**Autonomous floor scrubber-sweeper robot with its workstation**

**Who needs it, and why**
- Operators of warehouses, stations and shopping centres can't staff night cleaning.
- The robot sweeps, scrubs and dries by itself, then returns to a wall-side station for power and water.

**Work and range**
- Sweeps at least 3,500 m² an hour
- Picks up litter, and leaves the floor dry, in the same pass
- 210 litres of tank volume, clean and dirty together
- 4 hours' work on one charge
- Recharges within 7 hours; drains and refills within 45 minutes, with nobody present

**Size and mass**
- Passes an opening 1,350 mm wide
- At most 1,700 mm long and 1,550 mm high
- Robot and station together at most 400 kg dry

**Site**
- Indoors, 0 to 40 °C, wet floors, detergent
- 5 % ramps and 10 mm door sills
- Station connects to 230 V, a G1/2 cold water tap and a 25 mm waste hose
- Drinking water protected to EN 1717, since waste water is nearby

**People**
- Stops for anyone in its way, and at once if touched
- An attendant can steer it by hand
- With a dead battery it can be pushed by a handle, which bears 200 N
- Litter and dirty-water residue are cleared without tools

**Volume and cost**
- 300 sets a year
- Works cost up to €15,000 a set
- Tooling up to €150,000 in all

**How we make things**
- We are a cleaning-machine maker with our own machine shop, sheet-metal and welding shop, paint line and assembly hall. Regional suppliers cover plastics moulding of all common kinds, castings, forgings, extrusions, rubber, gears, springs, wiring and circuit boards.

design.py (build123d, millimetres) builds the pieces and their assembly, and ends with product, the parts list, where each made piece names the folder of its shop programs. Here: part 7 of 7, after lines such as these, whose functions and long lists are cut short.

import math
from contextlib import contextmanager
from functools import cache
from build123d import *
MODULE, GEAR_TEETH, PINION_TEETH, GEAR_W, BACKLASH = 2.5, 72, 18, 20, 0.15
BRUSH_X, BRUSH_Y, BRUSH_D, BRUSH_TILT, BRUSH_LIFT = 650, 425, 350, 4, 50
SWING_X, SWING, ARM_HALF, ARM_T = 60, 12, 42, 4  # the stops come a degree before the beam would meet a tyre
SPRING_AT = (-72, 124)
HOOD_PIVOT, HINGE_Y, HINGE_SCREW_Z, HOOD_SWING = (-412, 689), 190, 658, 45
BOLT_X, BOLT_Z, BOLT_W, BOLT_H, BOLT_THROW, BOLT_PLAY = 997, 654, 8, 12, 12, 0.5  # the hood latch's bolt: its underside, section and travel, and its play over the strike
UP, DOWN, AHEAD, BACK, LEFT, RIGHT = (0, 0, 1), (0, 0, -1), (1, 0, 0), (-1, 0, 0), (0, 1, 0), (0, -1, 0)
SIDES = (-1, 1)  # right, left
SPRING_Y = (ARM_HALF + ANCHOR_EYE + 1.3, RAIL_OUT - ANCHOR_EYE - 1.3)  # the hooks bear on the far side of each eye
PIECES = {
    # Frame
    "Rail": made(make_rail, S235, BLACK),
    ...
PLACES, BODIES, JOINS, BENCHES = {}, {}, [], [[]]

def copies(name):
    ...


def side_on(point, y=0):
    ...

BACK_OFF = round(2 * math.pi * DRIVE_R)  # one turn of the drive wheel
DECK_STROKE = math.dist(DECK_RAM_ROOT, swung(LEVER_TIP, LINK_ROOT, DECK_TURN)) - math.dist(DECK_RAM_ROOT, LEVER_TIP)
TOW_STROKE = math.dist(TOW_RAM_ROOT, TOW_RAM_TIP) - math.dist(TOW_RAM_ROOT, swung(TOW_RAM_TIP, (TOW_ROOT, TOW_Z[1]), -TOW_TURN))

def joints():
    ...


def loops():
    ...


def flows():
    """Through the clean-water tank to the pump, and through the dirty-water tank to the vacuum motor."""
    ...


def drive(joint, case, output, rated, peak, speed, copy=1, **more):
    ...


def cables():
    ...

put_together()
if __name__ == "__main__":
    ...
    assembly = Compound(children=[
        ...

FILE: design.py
        *copies("Lift tube"),  # Lift tube
        *copies("Lift lever"),  # Lift lever
        *copies("Roller shaft"),  # Roller shaft
        *copies("Bearing cup"),  # Bearing cup
        *copies("Belt cover"),  # Belt cover
        *copies("Bin"),  # Bin
        *copies("Bin end"),  # Bin end
        *copies("Bin front"),  # Bin front
        *copies("Pin 12.5"),  # Pin 12.5
        *copies("Pin 22"),  # Pin 22
        *copies("Pin 84"),  # Pin 84
        *copies("Pin 91"),  # Pin 91
        *copies("Door pin"),  # Door pin
        *copies("Pin 16.5"),  # Pin 16.5
        *copies("Link bush"),  # Link bush
        *copies("Link shim"),  # Link shim
        *copies("Roller"),  # Roller
        *copies("Roller motor"),  # Roller motor
        *copies("Roller motor shaft"),  # Roller motor shaft
        *copies("Roller pulley"),  # Roller pulley
        *copies("Motor pulley"),  # Motor pulley
        *copies("Belt"),  # Belt
        *copies("Bin knob"),  # Bin knob
        *copies("Deck actuator"),  # Deck actuator
        *copies("Deck actuator rod"),  # Deck actuator rod
        *copies("Beam plate"),  # Beam plate
        *copies("Rear wall"),  # Rear wall
        *copies("Front wall"),  # Front wall
        *copies("Rear blade"),  # Rear blade
        *copies("Front blade"),  # Front blade
        *copies("Channel plug"),  # Channel plug
        *copies("Rear strap"),  # Rear strap
        *copies("Front strap"),  # Front strap
        *copies("Strap clamp"),  # Strap clamp
        *copies("Carrier plate"),  # Carrier plate
        *copies("Carrier post"),  # Carrier post
        *copies("Cover plate"),  # Cover plate
        *copies("Suction shoe"),  # Suction shoe
        *copies("Caster foot"),  # Caster foot
        *copies("Caster arm"),  # Caster arm
        *copies("Caster fork"),  # Caster fork
        *copies("Wheel sleeve"),  # Wheel sleeve
        *copies("Tow link"),  # Tow link
        *copies("Centring post"),  # Centring post
        *copies("Centring pin"),  # Centring pin
        *copies("Centring roller"),  # Centring roller
        *copies("Swing cheek"),  # Swing cheek
        *copies("Swing web"),  # Swing web
        *copies("Swing sleeve"),  # Swing sleeve
        *copies("Swing bush"),  # Swing bush
        *copies("Actuator spacer"),  # Actuator spacer
        *copies("Centring spring"),  # Centring spring
        *copies("Guide wheel"),  # Guide wheel
        *copies("Strap latch"),  # Strap latch
        *copies("Bay spacer"),  # Bay spacer
        *copies("Large washer"),  # Large washer
        *copies("Shim"),  # Shim
        *copies("Rubber washer"),  # Rubber washer
        *copies("Spring anchor"),  # Spring anchor
        *copies("Squeegee actuator"),  # Squeegee actuator
        *copies("Squeegee actuator rod"),  # Squeegee actuator rod
        *copies("Body"),  # Body
        *copies("Tank tie"),  # Tank tie
        *copies("Nose"),  # Nose
        *copies("Service door"),  # Service door
        *copies("Right door"),  # Right door
        *copies("Left door"),  # Left door
        *copies("Door lug"),  # Door lug
        *copies("Skirt batten"),  # Skirt batten
        *copies("Skirt"),  # Skirt
        *copies("Skirt strip"),  # Skirt strip
        *copies("Port cup"),  # Port cup
        *copies("Charging bar"),  # Charging bar
        *copies("Bay panel"),  # Bay panel
        *copies("Arm cover"),  # Arm cover
        *copies("Bay wedge"),  # Bay wedge
        *copies("Bay eye"),  # Bay eye
        *copies("Small hose tail"),  # Small hose tail
        *copies("Waste hose tail"),  # Waste hose tail
        *copies("Overflow pipe"),  # Overflow pipe
        *copies("Inlet pipe"),  # Inlet pipe
        *copies("Large hose tail"),  # Large hose tail
        *copies("Insert M6"),  # Insert M6
        *copies("Insert M8"),  # Insert M8
        *copies("Filler neck"),  # Filler neck
        *copies("Sump neck"),  # Sump neck
        *copies("Filler cap"),  # Filler cap
        *copies("Sump cap"),  # Sump cap
        *copies("Level gauge"),  # Level gauge
        *copies("Strainer"),  # Strainer
        *copies("Cock lever"),  # Cock lever
        *copies("Level switch"),  # Level switch
        *copies("Tank grommet"),  # Tank grommet
        *copies("Head light"),  # Head light
        *copies("Terminal post"),  # Terminal post
        *copies("Cable lug"),  # Cable lug
        *copies("Spring washer"),  # Spring washer
        *copies("Hood"),  # Hood
        *copies("Tray"),  # Tray
        *copies("Hood grip"),  # Hood grip
        *copies("Grip lip"),  # Grip lip
        *copies("Dirty tank"),  # Dirty tank
        *copies("Top lid"),  # Top lid
        *copies("Lid grip"),  # Lid grip
        *copies("Console"),  # Console
        *copies("Turret"),  # Turret
        *copies("Handwheel boss"),  # Handwheel boss
        *copies("Handwheel saddle"),  # Handwheel saddle
        *copies("Right hinge cap"),  # Right hinge cap
        *copies("Left hinge cap"),  # Left hinge cap
        *copies("Hinge cover"),  # Hinge cover
        *copies("Handwheel"),  # Handwheel
        *copies("Crank"),  # Crank
        *copies("Grab handle"),  # Grab handle
        *copies("Right saddle"),  # Right saddle
        *copies("Left saddle"),  # Left saddle
        *copies("Right pod"),  # Right pod
        *copies("Left pod"),  # Left pod
        *copies("Camera cover"),  # Camera cover
        *copies("Hood hinge foot"),  # Hood hinge foot
        *copies("Hood hinge strap"),  # Hood hinge strap
        *copies("Hood latch"),  # Hood latch
        *copies("Hood latch bolt"),  # Hood latch bolt
        *copies("Hood strike"),  # Hood strike
        *copies("Lid hinge foot"),  # Lid hinge foot
        *copies("Lid hinge leaf"),  # Lid hinge leaf
        *copies("Gas strut"),  # Gas strut
        *copies("Stay eye"),  # Stay eye
        *copies("Gas strut rod"),  # Gas strut rod
        *copies("Locking tube"),  # Locking tube
        *copies("Hand hole plug"),  # Hand hole plug
        *copies("Waste elbow"),  # Waste elbow
        *copies("Hatch ring"),  # Hatch ring
        *copies("Tank hatch"),  # Tank hatch
        *copies("Debris basket"),  # Debris basket
        *copies("Float valve"),  # Float valve
        *copies("Rinse nozzle"),  # Rinse nozzle
        *copies("Vacuum motor"),  # Vacuum motor
        *copies("Drain hose"),  # Drain hose
        *copies("Hose clip"),  # Hose clip
        *copies("Fill mouth"),  # Fill mouth
        *copies("Tail light"),  # Tail light
        *copies("Battery"),  # Battery
        *copies("Water pump"),  # Water pump
        *copies("Water valve"),  # Water valve
        *copies("Actuator driver"),  # Actuator driver
        *copies("Traction driver"),  # Traction driver
        *copies("Brush driver"),  # Brush driver
        *copies("Rinse valve"),  # Rinse valve
        *copies("Main fuse"),  # Main fuse
        *copies("Branch fuses"),  # Branch fuses
        *copies("Charging relay"),  # Charging relay
        *copies("Converter"),  # Converter
        *copies("Contactor"),  # Contactor
        *copies("Precharge module"),  # Precharge module
        *copies("Safety relay"),  # Safety relay
        *copies("Steering driver"),  # Steering driver
        *copies("Computer"),  # Computer
        *copies("Charger"),  # Charger
        *copies("Drain pump"),  # Drain pump
        *copies("Fill pump"),  # Fill pump
        *copies("Dock fuses"),  # Dock fuses
        *copies("Fill valve"),  # Fill valve
        *copies("Drain valve"),  # Drain valve
        *copies("IO board"),  # IO board
        *copies("Board cover"),  # Board cover
        *copies("Lidar"),  # Lidar
        *copies("Lidar cap"),  # Lidar cap
        *copies("Scanner"),  # Scanner
        *copies("Depth camera"),  # Depth camera
        *copies("Rear radar"),  # Rear radar
        *copies("Nose camera"),  # Nose camera
        *copies("White sonar"),  # White sonar
        *copies("Black sonar"),  # Black sonar
        *copies("Docking sensor"),  # Docking sensor
        *copies("Screen"),  # Screen
        *copies("Stop button"),  # Stop button
        *copies("Push button"),  # Push button
        *copies("Toggle switch"),  # Toggle switch
        *copies("Handwheel encoder"),  # Handwheel encoder
        *copies("Handwheel encoder shaft"),  # Handwheel encoder shaft
        *copies("Panel nut M8"),  # Panel nut M8
        *copies("Panel nut M12"),  # Panel nut M12
        *copies("Panel nut M16"),  # Panel nut M16
        *copies("Panel nut M19"),  # Panel nut M19
        *copies("Panel nut M20"),  # Panel nut M20
        *copies("Panel nut M22"),  # Panel nut M22
        *copies("Panel nut M25"),  # Panel nut M25
        *copies("Panel nut M32"),  # Panel nut M32
        *copies("Panel nut M50"),  # Panel nut M50
        *copies("Dock cover"),  # Dock cover
        *copies("Dock door"),  # Dock door
        *copies("Dock back"),  # Dock back
        *copies("Dock base"),  # Dock base
        *copies("Dock column"),  # Dock column
        *copies("Dock jamb"),  # Dock jamb
        *copies("Dock stay"),  # Dock stay
        *copies("Dock beam"),  # Dock beam
        *copies("Wall bracket"),  # Wall bracket
        *copies("Fill cone"),  # Fill cone
        *copies("Fill nozzle"),  # Fill nozzle
        *copies("Drain probe"),  # Drain probe
        *copies("Tag holder"),  # Tag holder
        *copies("Charging head"),  # Charging head
        *copies("Charging contact"),  # Charging contact
        *copies("Probe seal"),  # Probe seal
        *copies("Dock foot"),  # Dock foot
        *copies("Dock lamp"),  # Dock lamp
        *copies("Service port"),  # Service port
        *copies("Socket flap"),  # Socket flap
        *copies("Cam lock"),  # Cam lock
        *copies("Cam lock plug"),  # Cam lock plug
        *copies("Lock cam"),  # Lock cam
        *copies("Dock hinge pin"),  # Dock hinge pin
        *copies("Dock hinge sleeve"),  # Dock hinge sleeve
        *copies("Spray gun"),  # Spray gun
        *copies("Gun clip"),  # Gun clip
        *copies("Wall anchor"),  # Wall anchor
        *copies("Wall pad"),  # Wall pad
        *copies("Bulkhead union"),  # Bulkhead union
        *copies("Waste union"),  # Waste union
        *copies("Break tank"),  # Break tank
        *copies("Mains gland"),  # Mains gland
        *copies("Clinch nut M6"),  # Clinch nut M6
        *copies("Clinch nut M5"),  # Clinch nut M5
        *copies("Standoff M4x25"),  # Standoff M4x25
        *copies("Button screw M4x10"),  # Button screw M4x10

        *copies("Button screw M5x10"),  # Button screw M5x10
        *copies("Magnet 12x3"),  # Magnet 12x3
        *copies("Tapping screw 3.5x13"),  # Tapping screw 3.5x13
        *copies("E-clip 12"),  # E-clip 12
        *copies("Cap screw M5x10"),  # Cap screw M5x10
        *copies("Set screw M6x10"),  # Set screw M6x10
        *copies("Button screw M6x16"),  # Button screw M6x16
        *copies("Cap screw M5x12"),  # Cap screw M5x12
        *copies("Cap screw M10x20"),  # Cap screw M10x20
        *copies("Button screw M8x30"),  # Button screw M8x30
        *copies("Cap screw M8x20"),  # Cap screw M8x20
        *copies("Set screw M5x6"),  # Set screw M5x6
        *copies("Cap screw M6x16"),  # Cap screw M6x16
        *copies("E-clip 8"),  # E-clip 8
        *copies("Button screw M5x12"),  # Button screw M5x12
        *copies("Magnet 20x4"),  # Magnet 20x4
        *copies("Button screw M6x12"),  # Button screw M6x12
        *copies("Dowel 4x40"),  # Dowel 4x40
        *copies("Button screw M5x8"),  # Button screw M5x8
        *copies("Button screw M6x10"),  # Button screw M6x10
        *copies("Buffer 20x6"),  # Buffer 20x6
        *copies("Standoff M3x10"),  # Standoff M3x10
        *copies("Stud M4x12"),  # Stud M4x12
        *copies("Button screw M3x6"),  # Button screw M3x6
        *copies("Nut M4"),  # Nut M4
        *copies("Cap screw M8x16"),  # Cap screw M8x16
        *copies("Stud M6x25"),  # Stud M6x25
        *copies("Set screw M4x8"),  # Set screw M4x8
        *copies("Button screw M4x12"),  # Button screw M4x12
        *copies("Bolt M6x45"),  # Bolt M6x45
        *copies("Wing nut M6"),  # Wing nut M6
        *copies("Bolt M6x40"),  # Bolt M6x40
        *copies("Nyloc nut M6"),  # Nyloc nut M6
        *copies("Bolt M6x12"),  # Bolt M6x12
        *copies("Bolt M6x35"),  # Bolt M6x35
        *copies("Button screw M8x16"),  # Button screw M8x16
        *copies("Short insert M3x5"),  # Short insert M3x5
        *copies("Short insert M4x5"),  # Short insert M4x5
        *copies("Short insert M5x5"),  # Short insert M5x5
        *copies("Button screw M3x10"),  # Button screw M3x10
        *copies("Nut M3"),  # Nut M3
        *copies("Button screw M4x8"),  # Button screw M4x8
        *copies("Set screw M5x10"),  # Set screw M5x10
        *copies("Button screw M4x6"),  # Button screw M4x6
        *copies("Clinch nut M4"),  # Clinch nut M4
        *copies("Stud M4x10"),  # Stud M4x10
        *copies("Nut M8"),  # Nut M8
    ])

    product = {
        "name": "Autonomous scrubber-sweeper with workstation",
        "yearly": 300,
        "pieces": {name: spec if "bought" in spec else {"folder": name.lower().replace(" ", "_").replace(".", "_"), **spec} for name, (_, _, spec) in PIECES.items()},
        "bodies": BODIES,
        "joins": JOINS,  # the hood's inserts are melted in, and grommets and soft fittings snap in, under "press"; the tanks' bosses, hose tails and necks are spin-welded
        "joints": joints(),
        "loops": loops(),
        "stops": [
            {"joint": "squeegee swing", "at": SWING, "between": ["Swing cheek-1", "Swing stop-1"]},
            {"joint": "squeegee swing", "at": -SWING, "between": ["Swing cheek-2", "Swing stop-2"]},
            {"joint": "hood", "at": HOOD_SWING, "between": ["Gas strut rod-1", "Gas strut-1"]},
            *[{"joint": "hood latch", "at": end, "between": ["Hood latch bolt-1", "Hood latch-1"]} for end in (0, BOLT_THROW)],
            {"joint": "bin", "at": 0, "between": ["Bin end-1", "Drive end plate-1"]},
        ],
        "couples": [
            {"follows": "pinion", "drive": "steering", "ratio": -GEAR_TEETH / PINION_TEETH, "between": ["Steering pinion-1", "Steering gear-1"]},
            {"follows": "roller motor", "drive": "roller", "between": ["Motor pulley-1", "Roller pulley-1"], "belt": "Belt-1"},
        ],
        "drives": [
            drive("steering", "Steering servo", "Steering servo shaft", 60, 150, 60),
            drive("traction", "Drive motor", "Drive hub", 90, 180, 456, brake=True),
            drive("deck lift", "Deck actuator", "Deck actuator rod", 2500, 3000, 5, brake=True),
            drive("roller", "Roller motor", "Roller motor shaft", 6, 12, 5400),
            drive("squeegee lift", "Squeegee actuator", "Squeegee actuator rod", 900, 1000, 8, brake=True),
            *[drive(f"{hand} brush lift", "Lift stage", "Lift table", 200, 300, 10, k, brake=True) for k, hand in ((1, "right"), (2, "left"))],
            *[drive(f"{hand} brush", "Brush motor", "Brush motor shaft", 5, 10, 600, k) for k, hand in ((1, "right"), (2, "left"))],
        ],
        "springs": [{"copy": f"Centring spring-{k}", "from": ["swing arm", side_on(SPRING_AT, s * SPRING_Y[0])], "to": ["frame", side_on(SPRING_AT, s * SPRING_Y[1])]} for k, s in enumerate(SIDES, 1)],
        "rolls": {"along": list(AHEAD), "driven_by": "traction", "wheels": [["traction", "Drive tyre-1"], ["right rear wheel", "Rear tyre-1"], ["left rear wheel", "Rear tyre-2"]]},
        "cables": cables(),
        "order": BENCHES[0],
        "show": [
            {"move": {"deck lift": round(DECK_STROKE, 1), "squeegee lift": round(TOW_STROKE, 1), "right brush lift": BRUSH_LIFT, "left brush lift": BRUSH_LIFT}, "seconds": 1},
            {"move": {"traction": -360, "undocking": BACK_OFF}, "seconds": 1.5},
            {"move": {"deck lift": 0, "squeegee lift": 0, "right brush lift": 0, "left brush lift": 0, "steering": 60, "handwheel": 180}, "seconds": 1},
            {"move": {"steering": 0, "handwheel": 0}, "seconds": 1},
            {"move": {"traction": -90, "undocking": BACK_OFF / 4, "roller": 1800, "right brush": 720, "left brush": 720}, "seconds": 2.5, "steady": True},
        ],
        "carries": [{"on": ["Body-1"], "newtons": 1000}, {"on": ["Dirty tank-1"], "newtons": 1100}],  # 210 litres of water
        "tools": [{"on": "Body-1", "at": [-25, -58, 496], "payload_kg": 98}, {"on": "Dirty tank-1", "at": [452, 0, 876], "payload_kg": 112}],  # at the middle of each tank's water
        "spec": {"grams": 350000, "volts": 36, "watts": 1500, "run_hours": 4, "loads": [{"on": "Grab handle-1", "newtons": 200, "way": list(AHEAD)}], "flows": flows()},
    }
